We need a small folding camera drone for people who film walks and holidays, and who leave the big one at home. It has to weigh 249 g ready to fly, because under 250 g our buyers face the lightest rules. Folded, and not counting the propeller blades, it must go into the pouch we already sell: 170 × 110 × 75 mm inside. We plan on 500,000 a year, and I want the factory cost near 120 dollars with the battery in.

Give me 0.38 h in ordinary flight on one charge, within an average of 49 W. It should be able to hold one and a half times its own weight in thrust for as long as it likes, so gusts don't push it around. The picture has to stay steady and level in a 35° bank, and in the hover the camera must look straight down and 45° up. The camera module is already ordered: 10.4 mm round for its first 9 mm, then 14.6 mm square for 6.5 mm, 0.6 W. It must also watch for obstacles above and below.

People will use it in dry weather, 0 to 40 °C, and they will land it badly. Assume three times its weight on one landing point. Opening it, folding it and changing the battery must need no tools. It charges over USB-C, records to a microSD card, and talks to our present controller on 2.4 and 5.8 GHz; both sockets must be reachable with the battery in.

---

**Rotors too wide for the pouch**

At 249 g each of four rotors lifts 62 g, or 0.61 N. A 152 mm rotor needs at least 2.3 W for that, 9 W for all four. Fixed arms in a 110 mm pouch would leave two 55 mm rotors side by side. Ideal power rises as the diameter falls, so 9 × 152/55 = 25 W, and at a real efficiency of about half that is the whole 49 W before any electronics. So I take 152 mm rotors on folding arms.

The body is 147 mm long. The front arms fold back to y = 74 and the rear ones forward to y = −16, so they overlap and can't share one level. The front arms turn on sideways hinges and swing 162° down and back; the rear arms turn on nearly upright hinges and swing 120° forward. Folded, the front motors lie low beside the belly and the rear ones high beside the roof.

The front fold has a second merit: both lift and a landing push the arm toward its open stop. The front arms therefore carry the legs. Two small feet under the tail complete the stance, 17° nose up. The rotors lean 18° forward of the body, so the aircraft hovers at nearly the angle at which it stands.

**Energy against grams**

0.38 h at 49 W is 18.6 Wh. Two 2,590 mAh pouch cells of 3.66 V hold 18.96 Wh and weigh 62 g. In parallel they would carry 13.4 A in ordinary flight; in series it is 6.7 A, which the contacts and boards bear more easily. Foam between, round and behind the cells leaves room for swelling.

Shells, frame and battery case are moulded PC-ABS, mostly 1.05 mm thick and 0.9 mm on the battery. A metal top shell would screen the satellite antenna that lies under it. Each arm is PA6-GF30, a channel closed by a glued cover, so that the wires lie inside the structure.

**Lift in reserve**

I estimate 272 g as drawn, so the motors are sized for 68 g a rotor. That takes about 7.7 mN m at 6,200 rpm. The 1503 outrunner is rated at 14 mN m, which gives about 125 g. Four give 500 g, or 1.84 times the weight. They drive the blades directly; a gearbox would add mass and noise for torque that the motor already has. Each blade swings on a shoulder screw and straightens as it spins.

**A hinge that holds without a lock**

A hand latch on each arm would be four more things to forget. Instead a spring presses two face cams together in a steel cartridge. The spring gives 40 N/mm × 1.1 mm = 44 N with the arm at rest. The cams rise 0.8 mm in 24°, or 1.91 mm/rad, so the arm is held with 44 × 1.91 = 84 N mm before friction helps. A rear arm at peak thrust sees 2.3 N × 0.24 sideways × 60 mm, plus 26 N mm of motor reaction: about 59 N mm.

In the bad landing, 8 N on one leg at 82 mm gives 656 N mm. The stop lug's flat side takes it, with the cams' 84 N mm on top, at a mean lever of 2.84 mm, so 261 N on 1.66 mm², or 157 MPa, against a yield of over 1,000 MPa for hardened 420 steel. An outer key and a screwed tab pass it on into the plastic shoulder.

There are twelve cases, shafts and cams in an aircraft, six million a year. Milling them would eat the cost target, so they are metal injection moulded. One sliding cam and one spring serve all four hinges; only the cases and shafts differ front to rear.

**Keeping the picture still**

A two-axis mount would leave small turns of the body in the picture, so the camera gets pan, roll and tilt. The motors are gearless, since backlash would show. Each gives 2 mN m. About 24 g hangs from them, and 0.024 kg × 9.81 × 8 mm is 1.9 mN m, so 8 mm out of balance would leave them almost nothing to steer with. The camera lies 15.5 mm ahead of the pan axis, so the balance about each axis has to be worked out before release.

The tilt motor sits in the left side of the yoke and a small ball bearing in the right, which puts the lens 2.7 mm to the right of centre. The pan arm, the yoke and the camera's rear shell are die-cast A380: stiff, thin and cheap in this number. The rear shell also takes the sensor's heat through a pad.

The gimbal stands on four hollow silicone dampers. Together they give about 1.7 N/mm upright, and with 27 g on them the bounce is near 40 Hz, well below the 103 Hz of a hovering rotor.

**Air, boards and wires**

The main board lies in the belly above a die-cast, finned heat sink, which serves a 1.8 W processor and a 1 W radio. Air enters at two nose grilles and leaves through six vents in the roof; fourteen slots open the belly under the fins. A fan would cost mass and current. The motor drivers sit above the battery, close to its contacts. Fisheye cameras look up and down, with an infrared ranger beside the lower one. The link antennas are in the front legs, away from the boards.

Motor wires run in the arms and through the hinge area. The gimbal's fine leads pass through its hollow motor shafts, and lie in open notches of the mount and bulkhead, so they can be fitted with plugs on the bench.

**Building it and opening it again**

Arms and hinge cartridges are built aside, then fixed to the middle frame. The driver board and the top shell follow. The gimbal is balanced and tested on its own mount, and goes in from below with two pins and two screws. The main board, heat sink and bottom cover close the belly; then come the blades and the battery.

To change a gimbal, the bottom cover and heat sink must come off, since its plugs are behind them. The battery slides out at the tail when two side latches are squeezed. An arch in its end leaves the USB-C and card sockets open.

**Check against the brief**

- 249 g: **missed**. I estimate 272 g. Taking the 23 g out of the cells would cost 7 Wh and leave about 0.22 h, with a tenth kept to land on. The plastic is the better place to look, but I doubt that the long shells fill below 1.05 mm. Lighter motors must give part of it, as 1.5 × 249 g asks only 10.5 mN m of each, but that is at most 7 of their 28 g, and they mustn't draw more in flight; the other 16 g or more must come out of the frame and arms, to be worked out piece by piece against the landing load.
- Pouch: **met**, about 147 × 96 × 62 mm without blades, in 170 × 110 × 75 mm.
- 0.38 h at 49 W: **missed**. 18.96/49 = 0.387 h, but only with the pack run flat. So the flight processor keeps a tenth of the charge to land on, 1.9 Wh or 2.3 minutes at 49 W: at that mark it brings the aircraft down by itself, while the pilot can still steer. That leaves 0.35 h, and the 23 g of excess weight raises the power; the average draw must fall to 45 W. Rotor power goes with the weight to the power 1.5, so losing the 23 g takes 12% off it; whether that is enough is **to be tested** in flight.
- Thrust of 1.5 times the weight: **met by calculation** for the motors as drawn, 1.84 at rated torque, and to be worked out again for lighter ones; how warm the boards get at the 9 A this draws is **to be tested**. The motors' 22 A peak is for seconds only; held longer it would overheat the motors, the cells, and the driver and battery boards. So the driver board brings the motors back to rated torque by itself after the 10 s for which motors and cells are rated. It allows the next peak only when the mean heat in the windings since the last one began is back at what rated torque gives: 10 × ((26/14)² − 1)/(1 − (7.7/14)²) = 35 s of hover. A heat test has to show whether the boards need the peak shorter.
- Level in a 35° bank: **met** for travel; the roll stops are at 49°. The torque to hold the camera there is to be worked out with its balance.
- Straight down and 45° up: **met**; in the hover it reaches 119° down and 74° up.
- Steadiness of the picture: **to be tested**.
- The ordered camera module: **met** for size, in a 10.5 mm collar and between four ribs; its cooling is **to be tested**.
- Obstacles above and below: sensors fitted, **to be tested**.
- Three times its weight on one leg: the steel stop is **met by calculation**, the plastic shoulder, the leg and the tail feet are **to be tested**.
- Dry use, 0 to 40 °C: **to be tested**, hottest on the ground without rotor wash.
- No tools to fold or change the battery: **met**.
- USB-C and microSD with the battery in: **met** for reach; the arch leaves 7.0 mm beside the USB socket's centre, and the widest standard plug needs 6.2 mm. Charging and recording are **to be tested**.
- 2.4 and 5.8 GHz link: antennas for both bands; range, and the link with your present controller, **to be tested**.
- 500,000 a year: **met in the choice of processes**; the repeated pieces are moulded, cast, stamped, coiled or headed.
- 120 dollars: **not costed**. Moulded hinge steel, shared cams and springs, die-cast gimbal arms and the absence of gears and a fan serve it, but the sum has to be made from suppliers' prices before release.

The model that follows doesn't yet have the weight saving or the average draw of 45 W. Both hold up its release: the first decides which rules your buyers fly under, the second whether they get the flight time you asked for. The landing reserve and the limit on motor peaks aren't in the model yet either; both are software still to be written and tested.

design.py (build123d, millimetres) builds the pieces and their assembly, and ends with product, the parts list, where each made piece names the folder of its shop programs. Its other words: bodies: what moves as one, the first standing still; joins: how the copies of a body hold; joints: a tree, each at 0 in the pose drawn; after: joints that move first; holds_by: the pair that keeps a setting, or hand, or load; lifted: off the floor for this move; stops: copies that meet at the end of a range; followers: pushed along until they touch; springs: their two ends; cables: drawn only; order: each copy with the way it comes from, and how far; show: about six seconds of the product at work; comes_out: pulls right out; limbs: a latch, tab or flap that bends as part of its piece; yearly: how many are made in a year; spec: the ratings, loads, sizes and flows of such a product; drives: what moves each axis; tools: tool points with their payload; balances: it walks, flies, swims or balances. Part 1 of 4:

FILE: design.py
"""Folding camera quadcopter of the 249 g class.

The body's pieces are drawn in the body frame: nose toward -y, belly level. STANCE sets that frame on the floor.
Arms, hinges and motors are drawn for the aircraft's left (+x); sided() places them on the right.
"""
import math
from functools import cache

from build123d import *


WALL = 1.05  # shells and covers
COVE, BILGE_COVE = 0.6, 1.5  # the radii in their inside corners
GATE_ROOM = 0.5  # for the vestige of a gate
SHUT_OFF = 3  # the lean of a window's edge, where the mould's halves close on each other
SEAM = 0.1
BOND = 0.05  # a line of glue
NOSE_UP = 17  # the body's pitch on its feet, and in hover
PILOT, CLEAR, HEAD_ROOM, BOSS = 1.3, 1.9, 3.6, 3.7  # for 1.7 mm thread-forming screws
M16, M2 = 1.6, 2
SCREW_LENGTHS = {"Short": 4.5, "Shell": 6, "Sink": 7, "Tail": 9.5}
SUNK_D, SUNK_CONE, CASE_SCREW_HOLE, TANG_SCREW_HOLE = 3.2, 59, (1.8, 2), (PILOT, 10.8)  # countersunk screws at the front hinges

# Hull, row by row: y, belly z, belly half width, widest half width, its z, roof half width, z of the roof's edge, spine half width, crown z
HULL = [
    (-67.6, 30.4, 7, 8.5, 32.8, 7, 34.4, 3.5, 34.6),
    (-66.8, 28.2, 13, 15.5, 33.8, 13.5, 36.6, 6, 36.7),
    (-64.8, 27, 19.8, 22.4, 36, 20.6, 40, 9, 39.4),
    (-61, 26.6, 23.2, 25.2, 38, 23, 42.4, 11, 41.8),
    (-55, 26.5, 24.6, 26.8, 38.6, 23.8, 43.7, 12.5, 44),
    (-49, 25.8, 25.2, 27.8, 39, 24.5, 44.4, 13.5, 45.5),
    (-41, 15, 24, 28.6, 39.6, 25.2, 45, 14.3, 46.9),
    (-31, 1, 22.4, 29.1, 40.2, 25.8, 45.6, 15, 48),
    (-24, -0.6, 22.2, 29.2, 40.7, 26, 46, 15.3, 48.5),
    (0, 0.6, 22, 28.6, 42, 25.6, 46.8, 15.8, 49.4),
    (18, 1.6, 21.9, 27.5, 42.4, 24.4, 47, 15.5, 49.6),
    (33, 2.2, 21.9, 26.3, 42.2, 23.2, 46.4, 14.5, 49.5),
    (48, 2.4, 22.1, 25.1, 41, 22.4, 45.7, 13.3, 49.2),
    (63, 2.4, 22.3, 24.3, 42.2, 19.4, 45.4, 12.5, 48.4),
    (68.5, 3.4, 19, 20.5, 42, 16, 44.7, 11.5, 47),
    (70.5, 5, 14, 15, 41.6, 12, 43.4, 9, 44.2),
]
TAIL_Y, TAIL_PARTING = 64, 12  # where the frame ends and the battery's cap begins; the height from which that face is drafted
TOP_SEAM = [(-59.5, 38), (-36, 39.8), (-5, 41.8), (33, 42.4), (36, 38.1), (80, 42)]  # y, z
BROW_SEAM = [(7.4, 34.7), (17.5, 40.4), (22.5, 40.4), (24.4, 38)]  # x, z across the nose
LOW_SEAM = [(-6, 6.5), (41, 12.2), (45, 11.2), (46, 7)]  # y, z
PRY_NOTCH = (-12, -7, 42.9)  # in the top shell's rim: y0, y1, z
BILGE = [(-8, 21.6), (8, 17.2), (26, 15.5), (46, 15.5), (66, 16.8)]  # the chamfer along the belly's edge: y, and its x at z = 0

# Gimbal bay and the rooms behind it
BAY = [(25.7, -63), (25.7, -42.3), (15.9, -26)]
BAY_ROOF, BAY_CHEEK = 26.8, 21
NOSE_DECK, FLOOR_TOP, FLOOR_T = 28, 14.4, 1.15
FLOOR_UNDER = FLOOR_TOP - FLOOR_T
BULKHEAD = BAY[2][1] + WALL + 0.3
DECK_POCKET, DECK_POCKET_Z = [(15.5, -23.4), (23.4, -36.6, 0.8), (24.8, -36.6, 0.7), (24.8, -26.4, 1), (23.3, -23.4)], 15.4  # it hollows each shoulder from above
NOSE_ROOM = [(7.4, -66), (10.4, -64.2), (11.5, -60.5), (32, -60), (32, 70)]
BELLY_ROOM = [(22.1, BULKHEAD, 1), (21.8, 28, 60), (21.4, 46, 60), (21.4, TAIL_Y - WALL, 1)]
FLOOR_WINDOWS = [(-13, 13, -22.5, -4.5), (-12, 12, -1, 23.5), (-12, 12, 26.5, 50)]
BRIDGE_Y, BRIDGE_Z, TUNNEL = (56, 61.2), 36.9, 20.35
BAY_SLOT, BAY_RECESS, BAY_SILL = (13, 14.4), (-15.6, -11.4, 0.8), 18.6  # high in the bay's back wall: an air slot, and a recess with its depth

# Nose openings
GUARD_SLOT = (-56.2, -52.4, 28.3, 29.2)  # in each cheek, for the gimbal guard's hooks: y0, y1, z0, z1
EYE_AT, EYE_YAW, EYE_DIP = (18, -66.3, 33.7), 14, 8
EYE = [(-5.9, 1.3, 2.6), (-3.6, -4, 2.4), (4.8, -4, 2.6), (5, 5.2, 2.8)]  # across, up, corner radius
GRILLE_T, GRILLE_SUNK, GRILLE_HOLE, GRILLE_PITCH = 0.3, 1, 0.7, 1.25

# Top shell
VENTS = [[(15.7, 36, 1.2), (18, 35.8, 1.5), (24.2, 42, 2), (23.9, 48.4, 0.8), (15.3, 41.4, 0.8)],
         [(15.2, 43.5, 0.8), (23.8, 50.5, 0.8), (23.6, 54.2, 1.5), (21.6, 56.3, 0.8), (14.9, 50.4, 0.8)],
         [(14.8, 52.5, 0.6), (20.6, 57.6, 0.8), (14.5, 60, 0.8)]]  # x, y, corner radius
VENT_FIELD, VENT_DISH = [(14.7, 34.6, 1.5), (18.6, 34.4, 2), (25.3, 41.4, 2), (24.7, 55, 2), (21.6, 59, 1.5), (13.5, 61.6, 0.8)], 0.3
BUTTON_Y, BUTTON_SIZE = 63.3, (12, 5.6)
LAMPS, LAMP_D = [(3.7 * (k - 1.5), 58.4) for k in range(4)], 1
FISHEYE_Y, BEZEL_D, BEZEL_Z, BEZEL_SLOPE, FISHEYE_D = -35, 11.2, 46.2, 7, 7.2
FISHEYE_SCREW, FISHEYE_Z = (7.6, FISHEYE_Y), 42
NOSE_SCREW, NOSE_POST = (19.3, -57.2), 33
TAIL_SCREW = (10.8, 58.6)
SHELL_TABS = [(27, -30), (25, 26)]

# Front hinge: the point where its axis leaves the shoulder, its bearing from +x, its travel
ROTOR_CANT, ROTOR_LEAN = 6, 18
FRONT_AT, FRONT_YAW, FRONT_FOLD = (31, -28, 9.5), 31, 162
# Shoulder, level by level: z, front edge of the outer face, inner front corner (along the hinge, and ahead of it)
SHOULDER = [(-2, 1.6, -12.4, -0.4), (1, 5.6, -12.6, 4.4), (6.5, 9, -13, 8.2), (11, 8.6, -13.8, 8.5), (15, 6.2, -15, 8.7), (19, 1.4, -16.4, 9), (23, -5.2, -17.6, 9.2), (27.5, -13, -18.6, 9.4)]
SHOULDER_BACK = 18
CRADLES, ARCH_R = [(-6, -3), (-11, -8)], 6.1  # ribs under the hinge cartridge, and the opening that its leads swing in

# Rear hinge: the middle of the barrel's underside, the axis' lean toward the nose, the open arm's bearing from +x, its travel
REAR_AT, REAR_LEAN, REAR_YAW, REAR_FOLD = (31, 57.5, 28.3), 5, 31, 120
BARREL_D, BARREL_H, SPIGOT_D, SPIGOT_H = 12.4, 11.4, 6.8, 1.6
LEAD_GROOVE = (5, 5.6, 8.6)  # its radius, bottom and top
WING = [(21, 29, 0), (37.7, 51, 6), (37.7, 62.5, 5), (12, 70, 0)]  # x, y, corner radius
WING_Z, WING_SLOPE = 47.6, 6.5  # the wings' top, carried on to the centre line
EAR = [(22, 39, 0), (37.7, 53, 5), (37.7, TAIL_Y + 0.6, 5.5), (22, TAIL_Y + 0.6, 0)]
EAR_H = 5.6
EAR_GAP = 0.3  # between the ear or its shaft, and all that turns with the arm
EAR_POCKET = [(24.9, 44, 0.4), (32.6, 50.4, 0.4), (32.2, 51.6, 0.5), (25.9, 52, 1), (25.9, 62.6, 0.5), (24.5, 62.6, 0.5)]

# Hinge cartridges; z = 0 at the mouth
CASE_D, CASE_L, CASE_FLOOR, CASE_DRAFT = 7.6, 11.4, 0.9, 0.6
KEY_W, KEY_R, KEY_L, KEY_HOLE = 3.2, 5.4, 5.2, 8.7
TAB_T, TAB_R, TAB_L, TAB_HOLE, TAB_PILOT = 1.4, 8.4, 4, (6.4, 9.4), 5.4  # opposite a front case's key: with the key it takes a landing's torque into the frame
CAM_D, CAM_BASE, SLIDER_BASE = 5.6, 1.5, 0.9
CAM_RISE, CAM_RAMP, CAM_BLEND, CAM_CREST = 0.8, 24, 5, 60  # the lobes' height; in degrees their helical flanks, the blend into the crest, and the sliding cam's crest
CAM_EAR = (1.8, 3.2)  # width and outer radius of the two ears that key the sliding cam
SHAFT_D, SHAFT_END, SHAFT_L = 3, 2.6, 12.4
CLIP_GROOVE, CLIP_D, CLIP_T = 1.9, 4.5, 0.5
TANG, TANG_L, TANG_TAPER, TANG_HOLE, TANG_GAP = (5, 4.6), 5.8, 3, 2.8, 0.1
SQUARE, SQUARE_SPAN, SQUARE_TAPER, SQUARE_TAP, EAR_FLOOR = 7, (TANG_GAP, 2.9), 6.5, 2.6, 1  # a rear shaft's tang, its tapped hole, and the ear's floor under it
STOP_LUG = 3.4
SPRING_D, SPRING_WIRE, SPRING_COILS, SPRING_FREE = 5.4, 1, 3, 8.1
PRELOAD = 90 - FRONT_FOLD / 2  # an arm at either stop stands so far up the flank
CAM_LIFT, CAM_OVERRUN = CAM_RISE * PRELOAD / CAM_RAMP, 0.1
CAM_TRAVEL = CAM_RISE - CAM_LIFT + CAM_OVERRUN
SLIDER_Z = -CAM_BASE - CAM_RISE - CAM_LIFT - SLIDER_BASE
SPRING_L = SLIDER_Z + CASE_L - CASE_FLOOR
FRONT_PROUD, REAR_PROUD = 2, 1  # how far the mouth stands out of the shoulder, and out of the barrel

# Front arm: the beam's start and bearing in the arm's frame; rows along it and down the leg: x and z of the back, x and z of the belly, y0, y1
BEAM_AT, BEAM_YAW = 7.6, 29.5
FRONT_BEAM = [(-2.5, 4.2, -2.5, -4.4, -3, 1.4), (1, 4.9, 1, -5.8, -5.6, 3.2), (4.5, 4.9, 4.5, -5.9, -5.2, 3.6), (9, 4.8, 9, -5.5, -4.1, 3.7), (15, 4.7, 15, -5.1, -3.8, 3.7), (40, 4.4, 40, -5.2, -3.7, 3.6), (66, 4, 66, -5.3, -3.7, 3.7),
              (70, 3.7, 70, -4.4, -4, 5.2), (73.5, 3.6, 73.5, -4.2, -4.4, 8.8), (80, 3.6, 80, -4.2, -4.6, 11.2), (86, 3.5, 85.5, -4.2, -4.6, 9.4), (91, 3.1, 88.8, -4.5, -4.7, 6.8), (96.6, 2.5, 90.8, -5.3, -4.8, 6.4),
              (98.2, 1.1, 92, -7.2, -4.8, 6.3), (98.3, -3.4, 92.8, -10.6, -4.8, 6.2), (98.3, -12, 93.2, -18.5, -4.8, 6.1), (98.3, -21.5, 93.5, -27, -4.8, 6.1), (98.3, -27.5, 93.7, -32.5, -4.8, 6.1)]
LEG_END, HEEL = -26.2, (4.4, -24.4)
FRONT_MOTOR = (80.2, 2.6, 1.8)  # the motor's foot: along, across and above the beam
FRONT_COVER, COVER_SPLIT = (8.5, 68.5), -2
FRONT_CHANNEL, REAR_CHANNEL, ARM_COVE, CAP_T = 2.6, 3.2, 0.8, 0.9  # the backs of the cable channels, the radius in them, and the caps under the motors
LEG_SPLIT, LEG_COVER_TOP, LEG_ROOM = 96.9, 0.2, 94.4
ROOT_R, SCREW_BOSS = 7, (5.4, 6.8)  # the boss round the cross screw: across its foot, and its top
LEG_STEP = (92.4, -3.3, 4.5, -17)  # the raised field inside the leg: its face, y0, y1 and its lower end
PAD = (3.4, 6, 1.2)  # the rubber pad under each leg

# Rear arm: rows along it from the hinge, and the motor's foot
REAR_BEAM = [(2, 10.9, 2, 0.6, -3.9, 4.1), (8, 11.1, 8, 1.9, -3.8, 4.2), (14, 12.1, 14, 4, -3.6, 4.3), (21, 14.2, 21, 5.9, -3.4, 4.3), (34, 17.9, 34, 9.5, -3.2, 4.3), (46, 21.1, 46, 13.2, -3.1, 4.8),
             (51, 21.6, 51, 15.4, -3.1, 6.6), (55, 21.3, 55, 16.4, -2.8, 9.4), (59.5, 20.3, 59.5, 17.4, -1.2, 9)]
REAR_MOTOR = (61.3, 6, 21.2)
REAR_COVER = (6.8, 55)
POD_D, POD_H, POD_FLARE = 18.6, 6.4, 17

# Rotor motor 1503, z = 0 at its foot
BELL_D, BELL_Z, BELL_TOP, BAR_TOP, BAR_W, BAR_T = 18, 2, 8.2, 8.8, 4, 2.5
MOTOR_SUNK, MOTOR_FLOOR, MOUNT_R, LOBE_T = 1.6, 1.3, 4.8, 1.7
SHAFT_RELIEF = 4  # the hole in an arm under the turning end of the shaft
STATOR_D, TEETH, POLES = 14.9, 12, 14
PIVOT = 5  # blade screws from the shaft
HUB_D, HUB_H, HUB_PLAY, PIVOT_D, SCREW_HEAD = 6.4, 4.8, 0.2, 2.8, (4.4, 1.2)
# Blade: radius, y and z of the leading edge, y and z of the trailing edge, thickness (its edges are blunter than an aerofoil's
BLADE = [(6.8, 2.1, 2.8, -2.1, 2.1, 2.2), (9, 2.7, 3.5, -2.9, 1.7, 1.8), (13, 3.9, 5, -5.6, 1, 1.4), (20, 4.7, 6.1, -8.9, 0.7, 1.15), (28, 5, 6.2, -10.3, 0.7, 1.05), (37, 4.6, 5.7, -10.1, 1, 1),
         (48, 3.9, 5.2, -8.8, 1.7, 0.95), (60, 3.1, 4.9, -7, 2.7, 0.92), (74.4, 2.2, 4.7, -4.9, 3.7, 0.9), (76, 1.2, 4.6, -4, 3.8, 0.9)]
FRONT_PHASE, REAR_PHASE = 47.5, -46  # the blades' bearings on the left-hand motors

# Gimbal
TILT_Y, GIMBAL_Z, PAN_Y, LENS_X = -55.5, 4, -40, -2.7
CAMERA_FRONT = [(-68.6, 16.4, 15.8, 4.2), (-67.5, 18.2, 17.6, 4.8), (-61, 21.4, 20.2, 5), (TILT_Y, 22, 20.8, 5)]  # y, width, height, corner radius
CAMERA_REAR = [(TILT_Y, 22, 20.8, 5), (-47.4, 21, 19, 5), (-46, 18.4, 16.4, 4)]
LENS_D, WINDOW_D, WINDOW_T = 9, 10.4, 0.5
CAMERA_WALL = 1.1
DISH, DISH_DEPTH = (14.4, 13.8, 3.2), 1  # the hollow face round the lens: width, height, corner radius
HOUSING_D, IDLER_D, ARM_HALF = 16.4, 9.6, 5
ROLL_RISE = 10  # the roll axis rises toward the tail
PAN, ROLL, TILT_RANGE = 30, 49, (-126 - ROLL_RISE, 67 - ROLL_RISE)
CAMERA_SIDES, YOKE_LEFT, YOKE_RIGHT, COVER_ENDS = (-14.5, 12.8), (13.4, 16.4), (-16.9, -14.9), (-19.4, 17.9)
SERVO_D, SERVO_L, SERVO_BASE, SERVO_HOLES, SERVO_BORE = 13.6, 6.5, 1.5, 4.4, 2.2  # gimbal motors
TILT_RELIEF = (7, 0.4)  # the recess in the cover behind the tilt motor's shaft and bearing
SERVO_KEY, ROTOR_D, ROTOR_FLAT, ROTOR_END = (3.2, 8), 12.6, 5.7, 1.6  # the lug that clocks a stator: width and reach; the flat that clocks a rotor
PAN_TONGUE, ROLL_KEEL, TILT_RIB = (2.4, 8.2), (2.4, 9.8), (12, 3.2, 4.8)  # the stops: width and reach; the rib's inner face, underside and top
YOKE_BACK, LINK_T = -38, 1.4  # the roll motor's face
PAN_FACE = 24
IDLER, IDLER_FLANGE = (3, 6, 2), (7.2, 0.6)  # flanged bearing MF63
GROMMET = (3.5, 2.5, 1.4)
DAMPERS, DAMPER_NECK, DAMPER_D, DAMPER_WALL, DAMPER_COLLAR, PLATE_Z = [(13, -51.5), (12.6, -32)], 3.6, 7, 0.55, 0.5, 31.8
# The gimbal is a module: its mount closes an opening in the nose deck from below, and its leads lie in open notches
MOUNT_OUTLINE = [(17.9, -56.4, 4.6), (17.9, -48.4, 2), (19.9, -46, 2), (19.9, -37.5, 2), (17.4, -30.4, 2), (14.8, -26.9, 1)]
DECK_OPENING = [(17, -55.5, 4), (17, -47.5, 2), (14.6, -44, 1), (14.6, -38, 1), (16.6, -35.5, 1), (16.6, -29.5, 1), (14.6, -26.7, 0.5)]
MOUNT_Z, MOUNT_SCREW, MOUNT_BOSS, MOUNT_PIN, MOUNT_PIN_D = BAY_ROOF - WALL, (17.6, -40.5), 32.2, (17.6, -44.4), 1.5
MOUNT_NOTCH, LEAD_NOTCH = (3.4, 8.2, -28.8), (9.2, 14, 11.4)  # x0, x1, and y in the mount or z in the bulkhead

PACK_FRONT, PACK_END, PACK_Z, PACK_H, PACK_W, PACK_DRAFT, PACK_WALL = -2, 78, 24.7, 20.2, 40.6, 0.55, 0.9
PACK_FIN, PACK_PULL, PACK_LEAD, RAIL_RAMP = (19, 27), 70, 0.7, (46, 52.4)
CELL, CELL_PAD, END_PAD = (35.4, 69, 7.3), (30, 60, 1), (32, 13, 2)  # foam between and round the cells lets them swell by a tenth
CUSHION_SPAN, HOLDER_T = (16, 66), 1.1
LATCH_X, LATCH_Z, LATCH_T, BARB, LATCH_BEND = 18.6, (7.8, 12.8), 1.3, 0.8, 4.8
LATCH_FOOT, LATCH_STOP = (16.7, 19.6), 16.55  # the root that is keyed into the cap, and the heel that ends a squeeze
BARB_ROOM, PACK_REST = 0.4, 0.2  # the barbs snap out ahead of the tail wall before the battery bottoms; it then settles back on them
LATCH_KEY = (65.4, 72.6, 7.2, 14.2)  # y0, y1, z0, z1
PORT_ARCH = (14.6, 13.2)
PLUG_Z = 29.5

# Boards: the height of each underside, its thickness and its screws
MAIN_Z, MAIN_T, MAIN_SCREWS = 9.8, 0.8, [(16, -11), (16, 42)]
MAIN_OUTLINE = [(19.5, -15.5, 1.5), (19.5, 46, 1.5), (14.2, 47, 1), (14.2, TAIL_Y - WALL - 0.2, 1)]
DRIVER_Z, DRIVER_T, DRIVER_SCREWS = 37.4, 0.8, [(22.6, -17), (22.6, 13)]
DRIVER_OUTLINE = [(25.3, -22, 1.5), (25, 17, 1.5)]
SATELLITE_Z, SATELLITE_SCREW, SATELLITE_OUTLINE, PATCH_Y = 42.2, (13, -14), [(16, -26, 2), (16, 9, 2)], -14
KEY_BOARD_Z, KEY_BOARD_OUTLINE = 41.8, [(6.4, 44.6, 1), (6.4, 52, 1), (13.8, 55, 1.5), (13.8, 66.4, 1.5)]
THIN_BOARD, GAUGE_SIZE, GAUGE_Y = 0.8, (34, 14.5), 2.2
BELLY_SCREWS, BELLY_POST = [(17, -20.2), (17.2, 50.6)], 7
USB_X, CARD_X = -7.6, 5.6
PROCESSOR_Y, RADIO_Y, DOWN_EYE_Y, RANGER_Y = -3, 13.5, 29, 40
MOTOR_PADS = [(10.6, -20), (-10.6, -20), (10.6, 15), (-10.6, 15)]  # the middle of each motor's three holes in the driver board
PHASE_PITCH = 5.6
MAIN_PLUGS = {"driver": (-4.9, -12.6), "satellite": (6.4, -12.6), "camera": (10.4, -3), "fisheye": (-10.4, -3), "gimbal": (12.6, 28)}  # all on the underside
ANTENNA_PLUG, DRIVER_PLUG, SATELLITE_PLUG, KEY_PLUG_Y = (15.4, 12), (21.6, -2.5), (13, 1.5), 47.6
CELL_TABS, HOLDER_POST = [(-14.4, 4.3), (14.4, 4.3), (14.4, -4.3), (-14.4, -4.3)], 15  # on the gauge board: plus and minus of the upper cell, then of the lower
SINK_Z, SINK_T, SINK_FIN, SINK_SEAT = 6.75, 1.1, 3.1, 7.3
REAR_FEET = (7.5, 59)


def sin(degrees):
    return math.sin(math.radians(degrees))


def cos(degrees):
    return math.cos(math.radians(degrees))


def tan(degrees):
    return math.tan(math.radians(degrees))


ROTOR_AXIS = Vector(tan(ROTOR_CANT), -tan(ROTOR_LEAN), 1).normalized()
SHOULDER_FRAME = Pos(*FRONT_AT[:2]) * Rot(0, 0, FRONT_YAW - 90)  # x ahead of the hinge, y along it
FRONT_AXIS = Vector(cos(FRONT_YAW), sin(FRONT_YAW), -ROTOR_AXIS.dot(Vector(cos(FRONT_YAW), sin(FRONT_YAW), 0)) / ROTOR_AXIS.Z).normalized()
FRONT = Plane(FRONT_AT, FRONT_AXIS.cross(ROTOR_AXIS), ROTOR_AXIS).location  # the front arm: y its hinge, z its rotor
BEAM = Pos(0, BEAM_AT) * Rot(0, 0, BEAM_YAW)
FRONT_SEAT = BEAM * Pos(FRONT_MOTOR)
UPRIGHT = Plane(FRONT_AT, FRONT_AXIS.cross(Vector(0, 0, 1)), FRONT_AXIS.cross(Vector(0, 0, 1)).cross(FRONT_AXIS)).location  # y along the front hinge, x level
FRONT_SHAFT = UPRIGHT * Pos(0, FRONT_PROUD) * Rot(-90, 0, 0) * Rot(0, 0, 180)
FRONT_CASE = FRONT_SHAFT * Rot(0, 0, FRONT_FOLD / 2)
REAR_HINGE = Pos(REAR_AT) * Rot(REAR_LEAN, 0, 0)
REAR = REAR_HINGE * Rot(0, 0, REAR_YAW)  # the rear arm: z its hinge
REAR_ROTOR = Plane(REAR).to_local_coords(Vector(REAR_AT) + ROTOR_AXIS)
REAR_SEAT = Plane(REAR_MOTOR, Vector(0, 1, 0).cross(REAR_ROTOR), REAR_ROTOR).location
REAR_CASE = REAR * Pos(0, 0, -REAR_PROUD) * Rot(180, 0, 0) * Rot(0, 0, -90)
REAR_SHAFT = REAR_CASE * Rot(0, 0, REAR_FOLD / 2)
FOOT = FRONT * BEAM * Pos(96, -1.2, LEG_END - PAD[2])
EYE_PLANE = Plane(Pos(EYE_AT) * Rot(0, 0, EYE_YAW) * Rot(90 + EYE_DIP, 0, 0))
TOE = min((Rot(-NOSE_UP, 0, 0) * FOOT * Pos(x * (PAD[0] / 2 - 0.3), y * (PAD[1] / 2 - 0.3))).position.Z for x in (-1, 1) for y in (-1, 1))
STANCE = Pos(0, 0, -TOE) * Rot(-NOSE_UP, 0, 0)
UP = (Align.CENTER, Align.CENTER, Align.MIN)
DOWN = (Align.CENTER, Align.CENTER, Align.MAX)
ACROSS = Plane.YZ  # sketches in y and z
FACING = Plane.XZ  # sketches in x and z; its normal points to the nose


def sided(place, side):
    """A place on the left (side 1), or its mirror image on the right (side -1)."""
    p = Plane(place)
    flip = lambda v: Vector(side * v.X, v.Y, v.Z)
    return Plane(flip(p.origin), flip(p.x_dir) * side, flip(p.z_dir)).location


def both(points):
    """Points on the left, with their mirror images."""
    return [(side * p[0], *p[1:]) for p in points for side in (1, -1)]


def whole(half):
    """A symmetrical outline from its left half."""
    return [*half, *[(-p[0], *p[1:]) for p in reversed(half)]]


def pair(shape):
    return [shape, shape.mirror(Plane.YZ)]


def inset(points, by):
    """An outline of (x, y, corner radius) drawn in by that much."""
    corners = [Vector(p[0], p[1]) for p in points]
    turn = math.copysign(1, sum(a.cross(b).Z for a, b in zip(corners, corners[1:] + corners[:1])))
    out = []
    for k, p in enumerate(points):
        a, b = (corners[k] - corners[k - 1]).normalized(), (corners[(k + 1) % len(points)] - corners[k]).normalized()
        moved = corners[k] + Vector(-(a.Y + b.Y), a.X + b.X) * (turn * by / (1 + a.dot(b)))
        radius = p[2] if len(p) > 2 else 0
        out.append((moved.X, moved.Y, max(radius - by * math.copysign(1, turn * a.cross(b).Z), 0.2) if radius else 0))
    return out


def outline(points, plane=Plane.XY):
    """A face on that plane from corners (x, y) or (x, y, radius)."""
    corners, runs = [Vector(p[0], p[1]) for p in points], []
    for k, p in enumerate(points):
        a, b = (corners[k - 1] - corners[k]).normalized(), (corners[(k + 1) % len(points)] - corners[k]).normalized()
        radius, half = p[2] if len(p) > 2 else 0, a.get_angle(b) / 2
        runs.append([corners[k] + a * (radius / tan(half)), corners[k] + (a + b).normalized() * (radius / sin(half) - radius), corners[k] + b * (radius / tan(half))] if radius else [corners[k]])
    edges = []
    for run, following in zip(runs, runs[1:] + runs[:1]):
        if len(run) == 3:
            edges.append(Edge.make_three_point_arc(*run))
        edges.append(Edge.make_line(run[-1], following[0]))
    face = Face(Wire(edges))
    return plane.location * (face if face.normal_at().Z > 0 else -face)


def oblong(x0, x1, y0, y1, radius=0):
    return [(x0, y0, radius), (x1, y0, radius), (x1, y1, radius), (x0, y1, radius)]


def prism(points, start, end, draft=0, plane=Plane.XY):
    """An outline carried from start to end along the plane's normal, narrowing by the draft."""
    if not draft:
        return Solid.extrude(outline(points, plane.offset(start)), plane.z_dir * (end - start))
    narrow = inset(points, abs(end - start) * tan(draft))
    return Solid.make_loft([outline(points, plane.offset(start)).outer_wire(), outline(narrow, plane.offset(end)).outer_wire()], ruled=True)


def coved(room, way, radius=COVE):
    """A pocket whose floor, the largest flat face that looks that way, runs into its walls with a radius."""
    room = room.solid()
    return room.fillet(radius, room.faces().filter_by(GeomType.PLANE).filter_by(lambda face: face.normal_at().dot(Vector(way).normalized()) > 0.9).sort_by(SortBy.AREA)[-1].edges())


def block(x0, x1, y0, y1, z0, z1):
    return Solid.make_box(x1 - x0, y1 - y0, z1 - z0, Plane((x0, y0, z0)))


def peg(start, end, d, draft=0):
    """A round pin, boss or hole from start to end, narrowing by the draft."""
    way = Vector(end) - Vector(start)
    plane = Plane(start, z_dir=way)
    return Solid.make_cone(d / 2, d / 2 - way.length * tan(draft), way.length, plane) if draft else Solid.make_cylinder(d / 2, way.length, plane)


def pegs(spots, start, end, d, draft=0):
    return [peg((x, y, start), (x, y, end), d, draft) for x, y in spots]


def blend(rows, count):
    """Rows at even steps, on curves that pass through the given ones and never overshoot them."""
    steps = [math.hypot(b[0] - a[0], max(abs(v - u) for u, v in zip(a[1:], b[1:]))) for a, b in zip(rows, rows[1:])]
    rates = [[(v - u) / h for u, v in zip(a, b)] for a, b, h in zip(rows, rows[1:], steps)]
    slopes = [rates[0], *([2 * p * q / (p + q) if p * q > 0 else 0 for p, q in zip(a, b)] for a, b in zip(rates, rates[1:])), rates[-1]]
    out = []
    for i in range(count):
        s, k = i * sum(steps) / (count - 1), 0
        while k < len(steps) - 1 and s > steps[k]:
            s, k = s - steps[k], k + 1
        t, h = s / steps[k], steps[k]
        out.append([(1 + 2 * t) * (1 - t) ** 2 * a + t * (1 - t) ** 2 * h * p + t * t * (3 - 2 * t) * b + t * t * (t - 1) * h * q for a, b, p, q in zip(rows[k], rows[k + 1], slopes[k], slopes[k + 1])])
    return out


def ring(points, arcs):
    """A smooth closed curve inside its control points, in so many arcs; these meet in the middle of straight runs."""
    step, closed = len(points) // arcs, [*points, points[0]]
    return Wire([Edge.make_bspline(closed[k:k + step + 1], [0, 0, 0, *range(step - 1), *[step - 2] * 3], 3) for k in range(0, len(points), step)])


def eased(corners, reach):
    """Control points that round each corner of an open chain over its reach."""
    out = [corners[0]]
    for before, corner, after, r in zip(corners, corners[1:], corners[2:], reach):
        out += [corner + (before - corner) * min(r / (before - corner).length, 0.45), corner, corner + (after - corner) * min(r / (after - corner).length, 0.45)]
    return out


def flowing(sections, arcs=2):
    return Solid.make_loft([ring(points, arcs) for points in sections])


# ---------------------------------------------------------------- the skin

@cache
def hull(wall=0.0):
    """The body's outer shape, or the room inside a wall."""
    sections = []
    for y, belly, keel, wide, high, roof, eave, spine, crown in blend(HULL, 56):
        chain = whole([(keel, belly), (wide, high), (roof, eave), (spine, crown - (crown - eave) * 0.1), (spine * 0.8, crown)])
        half = [Vector(p[0], 0, p[1]) for p in inset(chain, min(wall, (crown - belly) / 4))[:5]]
        left = eased([Vector(0, 0, half[0].Z), *half, Vector(0, 0, half[4].Z)], [min(4.6, 2 + (high - belly) / 10) - wall * 0.6, 1.4, 1.6, 1, 8])
        ends = wall * (max(0, min(1, (-y - 52) / 14)) - max(0, min(1, (y - 60) / 9)))
        sections.append([Vector(p.X, y + ends, p.Z) for p in [*left, Vector(0, 0, half[4].Z), *(Vector(-p.X, 0, p.Z) for p in left[:0:-1])]])
    return flowing(sections)


def shoulder_face(z):
    """The shoulder's outer face stands square to the hinge, and is drafted inward below the seam."""
    seam = LOW_SEAM[0][1]
    return (FRONT_AT[2] - max(z, seam)) * FRONT_AXIS.Z - max(seam - z, 0) * tan(2)


@cache
def shoulder():
    """The left shoulder, which carries the front hinge."""
    sections = []
    for z, edge, along, ahead in blend(SHOULDER, 14):
        face = shoulder_face(z)
        back = min(-SHOULDER_BACK + max(0, 6.5 - z) * 0.6, edge - 4)
        plan = [Vector(*p, z) for p in ((back, -17), (ahead - 3, along - 5), (ahead, along), (edge, face), (back, face))]
        inner, outer = (plan[0] + plan[1]) / 2, (plan[3] + plan[4]) / 2
        rim = eased([inner, *plan[1:4], outer], [0.5, 0.5, 1.2]) + eased([outer, plan[4], (plan[4] + plan[0]) / 2, plan[0], inner], [1, 1, 1])
        sections.append([(SHOULDER_FRAME * Pos(p)).position for p in rim])
    return flowing(sections)


def wing(wall=0.0):
    """Both wings of the top shell, over the rear hinges."""
    roof = [(-45, 30), (45, 30), (45, WING_Z - wall - 45 * tan(WING_SLOPE)), (0, WING_Z - wall), (-45, WING_Z - wall - 45 * tan(WING_SLOPE))]
    with BuildPart() as wings:
        add(prism(inset(whole(WING), wall), 37, 52, 4))
        add(prism(roof, -80, 0, plane=FACING), mode=Mode.INTERSECT)
        rim = [e for e in wings.edges() if e.bounding_box().min.Z > 42 - wall and abs(e.center().X) > 1 and e.center().Y > 30 + wall]
        if not wall:
            fillet([e for e in rim if abs(e.center().X) > 18], 1.1)
        elif wall == WALL:
            fillet(rim, COVE)
    return wings.part


def ear():
    """The left lower ear, under the rear hinge."""
    with BuildPart() as part:
        add(prism(EAR, 31, 17, 3))
        add(REAR_HINGE * block(-20, 20, -30, 20, -EAR_GAP, 20), mode=Mode.SUBTRACT)
        add(REAR_HINGE * Pos(0, 0, -EAR_H) * Rot(0, -12, 0) * block(-20, 20, -30, 20, -20, 0), mode=Mode.SUBTRACT)
    return part.part


def eye_rim():
    """The raised rim round the left nose opening."""
    steps = [(-1.3, 0.2, 0), (-1.7, 0.2, 0.7), (-1.8, 0.2, 5)]  # across, ahead, and straight back
    return Solid.make_loft([(Pos(0, back) * outline(inset(EYE, out), EYE_PLANE.offset(ahead))).outer_wire() for out, ahead, back in steps], ruled=True)


def beam(rows, count):
    """An arm's beam: crowned all round, so that it leaves the mould either way."""
    sections = []
    for x1, z1, x0, z0, y0, y1 in blend(rows, count):
        belly, up = Vector(x0, 0, z0), Vector(x1 - x0, 0, z1 - z0)
        w, h, r, crown = (y1 - y0) / 2, up.length / 2, min(1.6, up.length / 4), 0.12
        quarter = [(w, 0), (w, 0.3), (w - crown, h - r), (w - 2 * crown, h - 2 * crown), (w - r, h - crown), (0.5, h), (0, h)]
        around = [(a * u, b * v) for a, b, way in ((1, 1, 1), (-1, 1, -1), (-1, -1, 1), (1, -1, -1)) for u, v in quarter[::way][:-1]]
        sections.append([belly + up * ((h + v) / (2 * h)) + Vector(0, y0 + w + u, 0) for u, v in around])
    return flowing(sections, 4)


@cache
def front_beam():
    sole = prism([(-9, LEG_END), (HEEL[0], LEG_END, 2), (6.6, HEEL[1]), (9, HEEL[1]), (9, -40), (-9, -40)], 85, 105, plane=ACROSS)
    return BEAM * (beam(FRONT_BEAM, 60) - sole)


@cache
def rear_beam():
    return beam(REAR_BEAM, 26)


def front_root():
    """The round root of the front arm: y, middle, half length, half height."""
    rows = [(0.15, 0, ROOT_R, ROOT_R), (3.5, 0.1, 6.8, 6.8), (6.4, 0.9, 6.6, 6.4), (8.8, 2.8, 5.8, 5.5), (10.6, 5.2, 4.4, 4), (11.8, 7.6, 2.4, 2)]
    return Solid.make_loft([Wire([Edge.make_ellipse(a + 0.01, b, Plane((x, y, 0), (-1, 0, 0), (0, 1, 0)))]) for y, x, a, b in blend(rows, 12)])


def blade_vane():
    sections = []
    for r, ly, lz, ty, tz, t in blend(BLADE, 22):
        lead, trail = Vector(r - PIVOT, ly, lz), Vector(r - PIVOT, ty, tz)
        chord = trail - lead
        up = chord.cross(Vector(1, 0, 0)).normalized()
        at = lambda f, side: lead + chord * f + up * (0.16 * chord.length * f * (1 - f) + side * t / 2)
        sections.append([at(0, 0), at(0, 0.7), at(0.04, 1), at(0.35, 1.05), at(0.65, 1), at(0.96, 1), at(1, 0.7), at(1, 0), at(1, -0.7), at(0.96, -1), at(0.65, -1), at(0.35, -1.05), at(0.04, -1), at(0, -0.7)])
    return flowing(sections)


def camera_body(rows, wall=0.0):
    return Solid.make_loft([outline(oblong(LENS_X - w / 2 + wall, LENS_X + w / 2 - wall, GIMBAL_Z - h / 2 + wall, GIMBAL_Z + h / 2 - wall, r - wall), FACING.offset(-y)).outer_wire() for y, w, h, r in rows], ruled=True)


# ---------------------------------------------------------------- the body

def over_top_seam(gap=0.0):
    """All that lies above the seam of the top shell."""
    (y0, z0), (y1, z1) = TOP_SEAM[0], TOP_SEAM[-1]
    side = prism([*((y, z + gap) for y, z in TOP_SEAM), (y1 + 40, z1 + gap), (y1 + 40, 90), (y0, 90)], -90, 90, plane=ACROSS)
    nose = prism(whole([*((x - gap / 2, z + gap) for x, z in BROW_SEAM), (90, z0 + gap), (90, 90)]), -y0, 120, plane=FACING)
    return side + nose


def under_low_seam(gap=0.0):
    """All that lies below the seam of the bottom cover."""
    seam = [(-120, LOW_SEAM[0][1]), *LOW_SEAM, (120, LOW_SEAM[-1][1])]
    return prism([*((y - gap / 2, z - gap) for y, z in seam), (120, -40), (-120, -40)], -90, 90, plane=ACROSS)


def bay():
    """The gimbal's bay under the nose."""
    cheeks = prism(whole([(BAY[0][0] + 0.4, -10), (BAY[0][0] - 0.2, 10.5), (BAY_CHEEK, BAY_ROOF, 1.5)]), 20, 62, plane=FACING)
    sill = BAY[2][1] + 0.2 - (BAY_SILL + 8) * tan(0.8)
    back = prism([(sill + 8 * tan(SHUT_OFF), BAY_SILL - 8), (0, BAY_SILL - 8), (0, BAY_SILL + 12), (sill - 12 * tan(SHUT_OFF), BAY_SILL + 12)], -20, 20, plane=ACROSS)  # it leans where the notches are
    return (prism(inset(whole(BAY), -0.2), -8, BAY_ROOF + 1, 0.8) & cheeks) - back


def top_room(wall=WALL):
    """The frame's inside as the upper core leaves it: the nose deck, and the battery's tunnel behind the bulkhead."""
    out = WALL - wall
    decks = prism([(-70, NOSE_DECK - out), (BULKHEAD - 0.2 - out, NOSE_DECK - out), (BULKHEAD - out, FLOOR_TOP - out), (75, FLOOR_TOP - out), (75, 60), (-70, 60)], -40, 40, plane=ACROSS)
    room = (hull(wall) & (decks & prism(inset(whole(NOSE_ROOM), -0.4), 55, 10, 0.8))).solid()
    return room if out else room.fillet(COVE, [edge for edge in room.edges() if edge.bounding_box().max.Z < FLOOR_TOP + 0.1 and edge.center().Y < TAIL_Y])


def belly_room(out=0.0):
    return coved(prism(inset(whole(BELLY_ROOM), -out), 4, FLOOR_UNDER + out, 1), (0, 0, 1))


def bridge_span(z):
    """The front and the back of the bridge's piers at that height."""
    spread = (BRIDGE_Z - z) * tan(SHUT_OFF)
    return BRIDGE_Y[0] - spread, BRIDGE_Y[1] + spread


def bridge_block(z0, z1):
    return prism([*((y, z0) for y in bridge_span(z0)), *((y, z1) for y in bridge_span(z1)[::-1])], -26, 26, plane=ACROSS)


def tail_window():
    """The steel that forms the bridge from below leaves this window in the floor."""
    foot = FLOOR_UNDER - 1
    return bridge_block(foot, BRIDGE_Z + FLOOR_T) & prism(whole([(TUNNEL + 0.25, foot), (TUNNEL, BRIDGE_Z, COVE)]), -TAIL_Y, -50, plane=FACING)


def shoulder_room(out=0.0):
    """The left shoulder's hollow, open below."""
    levels = [(4, [(7.3, -10.6), (7.7, -0.9), (-12, -0.9), (-12, -10.6)]), (10, [(7, -10.5), (7.2, -1.3), (-11.9, -1.3), (-11.9, -10.5)]), (FLOOR_UNDER, [(6.8, -10.4), (5.8, -1.6), (-11.8, -1.6), (-11.8, -10.4)])]
    return SHOULDER_FRAME * Solid.make_loft([outline(inset(points, -out), Plane.XY.offset(z + out * (z > FLOOR_UNDER - 0.1))).outer_wire() for z, points in levels], ruled=True)


def arch(radius, y0, y1, down=1, flare=2):
    """A seat round the front hinge's axis, open below (or above), between two stations along it."""
    foot = radius + 9 * tan(flare)
    return UPRIGHT * prism([(-foot, -9 * down), (foot, -9 * down), (radius * (1 - tan(flare)), radius * down, radius * 0.99), (-radius * (1 - tan(flare)), radius * down, radius * 0.99)], -y1, -y0, plane=FACING)


def cradle(span, z0, z1, back=-6.4):
    """A rib across the shoulder, thickest at z0."""
    return SHOULDER_FRAME * prism(oblong(back, 7.9, *span), z0, z1, 0.6)


def lug_seat(half, reach, length, flare):
    """Room under the key or the tab of the left front cartridge."""
    inner, tip = ((p.X, p.Z) for p in ((UPRIGHT.inverse() * FRONT_CASE * Pos(half, y)).position for y in (0, reach)))
    return UPRIGHT * prism([(0, -9), (tip[0] + (tip[1] + 9) * tan(flare), -9), tip, inner], -FRONT_PROUD + CASE_L - length - 0.2, 11.5, plane=FACING)


def case_seat():
    """Room for the left front cartridge, open below."""
    seats = (arch(CASE_D / 2 - 0.03, -11.5, -2), lug_seat(KEY_W / 2, KEY_R, KEY_L, PRELOAD), lug_seat(TAB_T / 2, -TAB_R - 1.2, TAB_L, -2))
    return [seat & SHOULDER_FRAME * prism(oblong(-15, 15, -10.7, 5), 0, 20, 0.8) for seat in seats]


def lead_arch():
    """The opening in the left shoulder's face that the leads swing in; its inner end is drafted."""
    return arch(ARCH_R, -2.9, 1) & SHOULDER_FRAME * prism(oblong(-15, 15, -3.3, 5), 0, 20, 0.8)


TAB_SEAT = FRONT_CASE * Pos(TAB_T / 2, -TAB_HOLE[0], -TAB_HOLE[1]) * Rot(0, -90, 0)  # z points down


def case_screw():
    """The head of the screw that holds the left front cartridge; z is its axis, out of the shoulder."""
    return FRONT_CASE * Pos(0, KEY_R + 1.5, -KEY_HOLE) * Rot(-90, 0, 0)


def sunk_hole(d, depth):
    """A hole for a countersunk head at z = 0, with the way in to it."""
    return peg((0, 0, 0), (0, 0, 5), SUNK_D) + peg((0, 0, 0), (0, 0, (d - SUNK_D) / 2 / tan(SUNK_CONE)), SUNK_D, SUNK_CONE) + peg((0, 0, 0), (0, 0, -depth), d)

def tang(start=TANG_GAP, end=TANG_L):
    """The tapered tang of a front cam shaft, or the socket for it."""
    out = (TANG_GAP - start) * tan(TANG_TAPER)
    return prism(inset(oblong(-TANG[0] / 2, TANG[0] / 2, -TANG[1] / 2, TANG[1] / 2, 0.7), -out), start, end, TANG_TAPER)


def eye_funnel():
    """The left nose opening: a funnel, the grille's ledge, and the air way behind it."""
    funnel = Solid.make_loft([outline(inset(EYE, out), EYE_PLANE.offset(ahead)).outer_wire() for out, ahead in ((-0.1, -GRILLE_SUNK), (-1, 0.3), (-2, 2))], ruled=True)
    mouth = outline(inset(EYE, 0.7), EYE_PLANE.offset(-GRILLE_SUNK + 0.1))
    far = Pos(0, 8.5, 0) * outline(inset(EYE, 0.9), EYE_PLANE.offset(-GRILLE_SUNK))
    return funnel + Solid.make_loft([mouth.outer_wire(), far.outer_wire()], ruled=True)


def port_notches():
    """Openings in the tail for the USB-C socket (8.9 x 3.2 shell) and the microSD card (11 x 1)."""
    return [block(USB_X - 4.7, USB_X + 4.7, 61, 66, MAIN_Z - 3.5, MAIN_Z + 0.1), block(CARD_X - 6.75, CARD_X + 6.75, 61, 66, LOW_SEAM[-1][1] - 0.2, MAIN_Z + 0.1)]


def latch_notches():
    return pair(block(LATCH_X - LATCH_T - BARB - 0.5, LATCH_X + 0.1, 61, 66, 5, LATCH_Z[1] + 0.2))


def lead_notch():
    """The gimbal's leads are laid into this notch in the bulkhead, and the bottom cover closes it."""
    x0, x1, top = LEAD_NOTCH
    return prism([(x0 - 0.2, 5), (x1 + 0.2, 5), (x1, top, 1.5), (x0, top, 1.5)], -BULKHEAD - 0.5, -BAY[2][1] + 0.5, plane=FACING)


def bay_notches():
    """The slot and the recess in the bay's back wall, both open at the top."""
    (x0, x1), (x2, x3, depth), wall, top = BAY_SLOT, BAY_RECESS, BAY[2][1], NOSE_DECK + 1
    slot = prism([(x0 - 0.1, top), (x1 + 0.1, top), (x1, BAY_SILL, 0.6), (x0, BAY_SILL, 0.6)], -BULKHEAD - 0.5, -wall + 1, plane=FACING)
    return [slot, prism(oblong(x2, x3, wall - 1, wall + depth), top, BAY_SILL, 0.8)]


def guard_slot():
    return prism(oblong(*GUARD_SLOT, 0.3), 27, 22.6, 1, ACROSS)


def behind_tail():
    return prism([(TAIL_Y - 20 * tan(1), TAIL_PARTING - 20), (90, TAIL_PARTING - 20), (90, TAIL_PARTING + 45), (TAIL_Y - 45 * tan(0.7), TAIL_PARTING + 45), (TAIL_Y, TAIL_PARTING)], -50, 50, plane=ACROSS)


def square_tang(start=SQUARE_SPAN[0]):
    """The tapered square tang of a rear cam shaft, or the socket for it."""
    half = SQUARE / 2 + (SQUARE_SPAN[0] - start) * tan(SQUARE_TAPER)
    return Rot(0, 0, 45) * prism(oblong(-half, half, -half, half, 0.8 + half - SQUARE / 2), start, SQUARE_SPAN[1], SQUARE_TAPER)


EAR_SCREW = REAR_SHAFT * Pos(0, 0, SQUARE_SPAN[1] + EAR_FLOOR)  # its head; z points down


def ear_socket():
    """A screw from below draws the left rear cartridge's tang into this socket."""
    return (REAR_SHAFT * (square_tang(-2) + peg((0, 0, EAR_GAP), (0, 0, -2), CASE_D + 0.4, -8))).fuse(EAR_SCREW * peg((0, 0, 0), (0, 0, 2), 3.3, -8), peg(EAR_SCREW.position - Vector(0, 0, 0.5), EAR_SCREW.position + Vector(0, 0, 2), CLEAR))


@cache
def fuselage():
    """Hull and shoulders, with the gimbal's bay."""
    with BuildPart() as part:
        add(hull())
        add(pair(shoulder()))
        add(bay(), mode=Mode.SUBTRACT)
        add(behind_tail(), mode=Mode.SUBTRACT)
    return part.part


@cache
def frame_as_moulded():
    """The middle frame before the screw holes in its shoulders are drilled."""
    with BuildPart() as frame:
        add(fuselage())
        add(pair(eye_rim()))
        add(pair(ear() - behind_tail()))
        # the wall behind each rear barrel is drafted upward
        add(pair(prism([(22, 25), (24.7, 25), (24.45, 42), (22, 42)], -TAIL_Y - 1, -50, plane=FACING) - behind_tail()))
        add([over_top_seam(), under_low_seam()], mode=Mode.SUBTRACT)
        add(top_room(), mode=Mode.SUBTRACT)
        add(pair(coved(prism(DECK_POCKET, NOSE_DECK + 1, DECK_POCKET_Z, 0.6), (0, 0, -1), 0.5)), mode=Mode.SUBTRACT)
        boss = SHOULDER_FRAME * prism(oblong(-9.2, -4.4, -9.6, -5.2, 1.2), 23, 7.5, 0.6)
        add(belly_room().cut(*pair(boss)), mode=Mode.SUBTRACT)

        # shoulders: hollow, with two cradles, a pad and a boss for the cartridge
        pad = SHOULDER_FRAME * prism(oblong(3, 8.2, -9, -3.6), 22, LOW_SEAM[0][1] - 1, 0.6)
        add(pair(shoulder_room().cut(*(cradle(span, 23, 3) for span in CRADLES), pad, boss)), mode=Mode.SUBTRACT)
        for seat in (*case_seat(), lead_arch()):
            add(pair(seat), mode=Mode.SUBTRACT)

        # tail: a bridge over the battery, with two guides below and posts for the button's board
        add(bridge_block(FLOOR_TOP - 0.5, BRIDGE_Z + FLOOR_T) & hull(WALL / 2))
        add(pegs(both([TAIL_SCREW]), BRIDGE_Z + 0.5, KEY_BOARD_Z, 4.4, 1))
        add(tail_window(), mode=Mode.SUBTRACT)
        add(pair(prism(oblong(4.4, 5.8, BRIDGE_Y[0] + 0.4, BRIDGE_Y[1] - 0.4), BRIDGE_Z + 0.3, pack_over(BRIDGE_Y[1]), 1)))
        add(pegs(both([TAIL_SCREW]), KEY_BOARD_Z + 1, BRIDGE_Z - 1, CLEAR + 0.1, 0.6), mode=Mode.SUBTRACT)
        add([*port_notches(), *latch_notches()], mode=Mode.SUBTRACT)

        # rear hinges: a socket for the tang, and a window for the motor's lead
        add([*pair(ear_socket()), *pair(prism(EAR_POCKET, 19, 26, 1))], mode=Mode.SUBTRACT)
        add(pair(prism(oblong(20, 28, 44.5, 50.5), 44, 31, 1)), mode=Mode.SUBTRACT)

        # floor: a ramp and two rails for the battery, columns for the driver board, posts for the main board and the bottom cover
        (top, foot), edge = RAIL_RAMP, bridge_span(FLOOR_TOP)[0] + 0.1
        rail = [(PACK_FRONT, FLOOR_TOP - 0.3), (foot, FLOOR_TOP - 0.3), (foot, FLOOR_TOP), (top, pack_under(top) - 0.1), (PACK_FRONT, pack_under(PACK_FRONT) - 0.1)]
        add(prism([(foot, FLOOR_TOP), (edge, FLOOR_TOP - 0.25), (edge, FLOOR_TOP)], -TUNNEL + 0.4, TUNNEL - 0.4, plane=ACROSS), mode=Mode.SUBTRACT)
        add(pair(prism(rail, 13, 14.2, plane=ACROSS)))
        add([column & hull(WALL / 2) for column in pegs(both(DRIVER_SCREWS), FLOOR_TOP - 0.5, DRIVER_Z, BOSS + 0.2, 0.6)])
        add([web & hull(WALL / 2) for x, y in DRIVER_SCREWS for web in pair(prism(oblong(x, 30, y - 0.8, y + 0.8), FLOOR_TOP - 0.4, DRIVER_Z - 0.5, 0.6))])
        add(pegs(both([(21.1, DRIVER_SCREWS[1][1])]), FLOOR_TOP - 0.3, PACK_Z + 2, 2.5, 0.6))  # side guides for the battery
        add(pegs(both(DRIVER_SCREWS), DRIVER_Z, DRIVER_Z - 4.8, PILOT), mode=Mode.SUBTRACT)
        add(pegs(both(MAIN_SCREWS), FLOOR_UNDER + 0.3, MAIN_Z + MAIN_T, BOSS + 0.3, 1))
        add(pegs(both(MAIN_SCREWS), MAIN_Z, FLOOR_TOP + 0.1, PILOT), mode=Mode.SUBTRACT)
        add(pegs(both(BELLY_SCREWS), FLOOR_UNDER + 0.3, BELLY_POST, BOSS + 0.3, 1))
        add(pegs(both(BELLY_SCREWS), BELLY_POST, FLOOR_UNDER - 0.7, PILOT), mode=Mode.SUBTRACT)
        add([prism(oblong(*window, 3), FLOOR_UNDER - 0.1, FLOOR_TOP + 0.1) for window in FLOOR_WINDOWS], mode=Mode.SUBTRACT)

        # nose: the two openings, the seat of the gimbal's mount, posts for the top shell
        add(pegs(both([NOSE_SCREW]), NOSE_DECK - 0.3, NOSE_POST, HEAD_ROOM + 2.4, 1))
        add(pair(eye_funnel() - block(0, 40, -60.2, 0, 0, NOSE_POST)), mode=Mode.SUBTRACT)
        add(pegs(both([NOSE_SCREW]), 25, NOSE_POST - 1.2, HEAD_ROOM + 0.2, 1) + pegs(both([NOSE_SCREW]), NOSE_POST - 2, NOSE_POST + 1, CLEAR), mode=Mode.SUBTRACT)
        add(pegs(both([MOUNT_SCREW]), NOSE_DECK - 0.3, MOUNT_BOSS, BOSS + 0.1, 1))
        add([prism(whole(DECK_OPENING), BAY_ROOF - 0.1, NOSE_DECK + 0.1), lead_notch()], mode=Mode.SUBTRACT)
        add(pegs(both([MOUNT_SCREW]), BAY_ROOF, MOUNT_BOSS, PILOT) + pegs(both([MOUNT_PIN]), BAY_ROOF, NOSE_DECK, MOUNT_PIN_D + 0.1), mode=Mode.SUBTRACT)
        x0, x1, depth = BAY_RECESS
        add(prism(oblong(x0 - WALL, x1 + WALL, BULKHEAD - 0.6, BULKHEAD + depth), FLOOR_TOP - 0.3, NOSE_DECK - 0.2, 0.7))  # behind the recess
        add([*bay_notches(), *pair(guard_slot())], mode=Mode.SUBTRACT)
    return frame.part


@cache
def make_middle_frame():
    with BuildPart() as frame:
        add(frame_as_moulded())
        add(pair(case_screw() * sunk_hole(*CASE_SCREW_HOLE)), mode=Mode.SUBTRACT)
        add(pair(TAB_SEAT * peg((0, 0, 0), (0, 0, -TAB_PILOT), PILOT)), mode=Mode.SUBTRACT)
    return frame.part


def shell_room(wall=WALL):
    return hull(wall) + wing(wall)


def shell_openings():
    """Vents, lamps, and the openings for the button and the fisheye."""
    vents = [prism(vent, 51, 42.5, 1) for vent in VENTS]
    button = prism(oblong(-BUTTON_SIZE[0] / 2 - 0.2, BUTTON_SIZE[0] / 2 + 0.2, BUTTON_Y - BUTTON_SIZE[1] / 2 - 0.2, BUTTON_Y + BUTTON_SIZE[1] / 2 + 0.2, 1.2), 45.5, 51)
    fisheye = peg((0, FISHEYE_Y, BEZEL_Z), (0, FISHEYE_Y, 51), BEZEL_D + 0.1) + peg((0, FISHEYE_Y, 44), (0, FISHEYE_Y, 51), FISHEYE_D + 0.2)
    well = prism(oblong(-1.1, 1.1, FISHEYE_Y, FISHEYE_Y + BEZEL_D / 2 - 0.1, 0.6), 44, BEZEL_Z + 0.1)  # in the bezel's seat, for its gate's vestige
    return [*(v for vent in vents for v in pair(vent)), button, fisheye + well, *pegs(LAMPS, 46.5, 51, LAMP_D)]


def rim_notches():
    """Under each wing's front edge, where a folded rear arm rises; and one each side to prise the shell off."""
    y0, y1, z = PRY_NOTCH
    rise = prism([(30, 36), (52, 36), (52, 39.4), (48, 40.6), (34, 42.2), (30, 42.2)], 20, 45, plane=ACROSS) & prism(oblong(26.7, 50, 33.7, 60), 36, 43, SHUT_OFF)
    return [*pair(rise), *pair(prism(oblong(26, 36, y0, y1), 40, z, 3))]


@cache
def make_top_shell():
    with BuildPart() as shell:
        add(hull())
        add(wing())
        add(over_top_seam(SEAM), mode=Mode.INTERSECT)
        add(shell_room(), mode=Mode.SUBTRACT)

        # bosses, tabs, a fin that holds the battery down, and the sockets of the rear hinges
        bosses = [(NOSE_SCREW, NOSE_POST, 5.4), (TAIL_SCREW, KEY_BOARD_Z + THIN_BOARD, 4.4), (SATELLITE_SCREW, SATELLITE_Z + THIN_BOARD, 4.3), (FISHEYE_SCREW, FISHEYE_Z, 4.1)]
        inside = [boss for spot, z, _ in bosses for boss in pegs(both([spot]), z, 51, BOSS, -0.7)]
        inside += [tab for x, y in SHELL_TABS for tab in pair(prism(oblong(x - WALL, x, y - 3, y + 3), 38.8, 48, -0.6))]
        inside.append(prism(oblong(-0.5, 0.5, *PACK_FIN), pack_over(PACK_FIN[1]), 51, -0.6))
        add([feature & hull(WALL / 2) for feature in inside])
        add(pair((prism(inset(VENT_FIELD, -0.4), 44, 51, -1) & shell_room(WALL / 2)) - shell_room(WALL + VENT_DISH)))  # the wall follows the vents' dish
        add(peg((0, FISHEYE_Y, BEZEL_Z - WALL), (0, FISHEYE_Y, 50), BEZEL_D + 2.4, -2) & hull(WALL / 2))
        socket = REAR_HINGE.position + Plane(REAR_HINGE).z_dir * BARREL_H
        add(pair(peg(socket - Vector(0, 0, 2), socket + Vector(0, 0, 6), SPIGOT_D + 2.7, -1) & wing(WALL / 2) & over_top_seam(SEAM)))
        add(pair(peg(socket - Vector(0, 0, 1), socket + Vector(0, 0, 3.1), SPIGOT_D + 0.5, 1)), mode=Mode.SUBTRACT)
        add([hole for spot, z, depth in bosses for hole in pegs(both([spot]), z, z + depth, PILOT)], mode=Mode.SUBTRACT)

        add(pair(prism(VENT_FIELD, 51, 44, 1) - shell_room(VENT_DISH)), mode=Mode.SUBTRACT)
        add(shell_openings(), mode=Mode.SUBTRACT)
        add(rim_notches(), mode=Mode.SUBTRACT)
    return shell.part


def belly_openings():
    """Air slots under the heat sink, and windows for the lower fisheye and the ranger."""
    slots = [prism(oblong(x - 1, x + 1, y0, y1, 0.9), -3, 4.6, 1) for x in (-13.5, -9, -4.5, 0, 4.5, 9, 13.5) for y0, y1 in ((-16, -3), (6, 19))]
    return [*slots, peg((0, DOWN_EYE_Y, -2), (0, DOWN_EYE_Y, 5), FISHEYE_D + 0.4), prism(oblong(-6.2, 6.2, RANGER_Y - 2.7, RANGER_Y + 2.7, 2.2), -2, 5)]


def bilges(wall=0.0):
    """All that lies outside the belly's two chamfers."""
    rows = [(y, x - wall * math.sqrt(2)) for y, x in blend(BILGE, 9)]
    return pair(Solid.make_loft([Wire.make_polygon([(x - 2, y, -2), (x + 12, y, 12), (x + 12, y, -2)]) for y, x in rows]))


def cover_room(wall=WALL):
    """The bottom cover's inside: the belly behind the bulkhead, and the two shoulders."""
    out = WALL - wall
    belly = (hull(wall) & prism(oblong(-30, 30, BULKHEAD - out, TAIL_Y - wall), 14, -3, 1)).cut(*bilges(wall)).solid()
    if not out:
        chamfers = [face for face in belly.faces() if len(face.edges()) == 2]
        belly = belly.fillet(BILGE_COVE, [face.edges().sort_by(SortBy.LENGTH)[-1] for face in chamfers])
        ends = belly.faces().sort_by(Axis.Y)
        belly = belly.fillet(COVE, [edge for face in (ends[0], ends[-1]) for edge in face.edges() if edge.center().Z < 13])
    levels = [(-0.9, 0.6, -10.5, -9), (1.6, 4.3, -10.65, -11), (7, 7.5, -10.8, -12)]
    plan = lambda z, ahead, along, back: [(ahead - 0.5, along, 1), (ahead, shoulder_face(z) - 1.1, 1), (back, shoulder_face(z) - 1.1, 1), (back, along, 1)]
    side = Solid.make_loft([outline(inset(plan(*level), -out), Plane.XY.offset(level[0] - out * (level[0] < 0))).outer_wire() for level in levels], ruled=True)
    return belly.fuse(*pair(SHOULDER_FRAME * coved(side, (0, 0, -1))))


@cache
def make_bottom_cover():
    with BuildPart() as cover:
        add(fuselage())
        add(under_low_seam(SEAM), mode=Mode.INTERSECT)
        add(cover_room(), mode=Mode.SUBTRACT)

        # cradles for the front cartridges, screw bosses and the two rear feet
        add(pair(cradle(CRADLES[0], -1.4, LOW_SEAM[0][1] - SEAM, -2.2) & cover_room(WALL / 2)))
        for seat in (arch(CASE_D / 2 - 0.03, -10.3, -2, -1), arch(ARCH_R, -2.9, 1, -1)):
            add(pair(seat), mode=Mode.SUBTRACT)
        add([boss & hull(WALL / 2) for boss in pegs(both(BELLY_SCREWS), -2, BELLY_POST, HEAD_ROOM + 2.2, 1)])
        add(pegs(both(BELLY_SCREWS), -3, BELLY_POST - 1.2, HEAD_ROOM + 0.3, 1) + pegs(both(BELLY_SCREWS), BELLY_POST - 2, BELLY_POST + 1, CLEAR), mode=Mode.SUBTRACT)
        x, y = REAR_FEET
        add(pair(prism(oblong(x - 1.2, x + 1.2, y - 4, y + 4, 1), 3, -5, 3) & STANCE.inverse() * block(-50, 50, 0, 120, 0, 50)))
        add([*bilges(), *belly_openings(), *port_notches()], mode=Mode.SUBTRACT)
    return cover.part
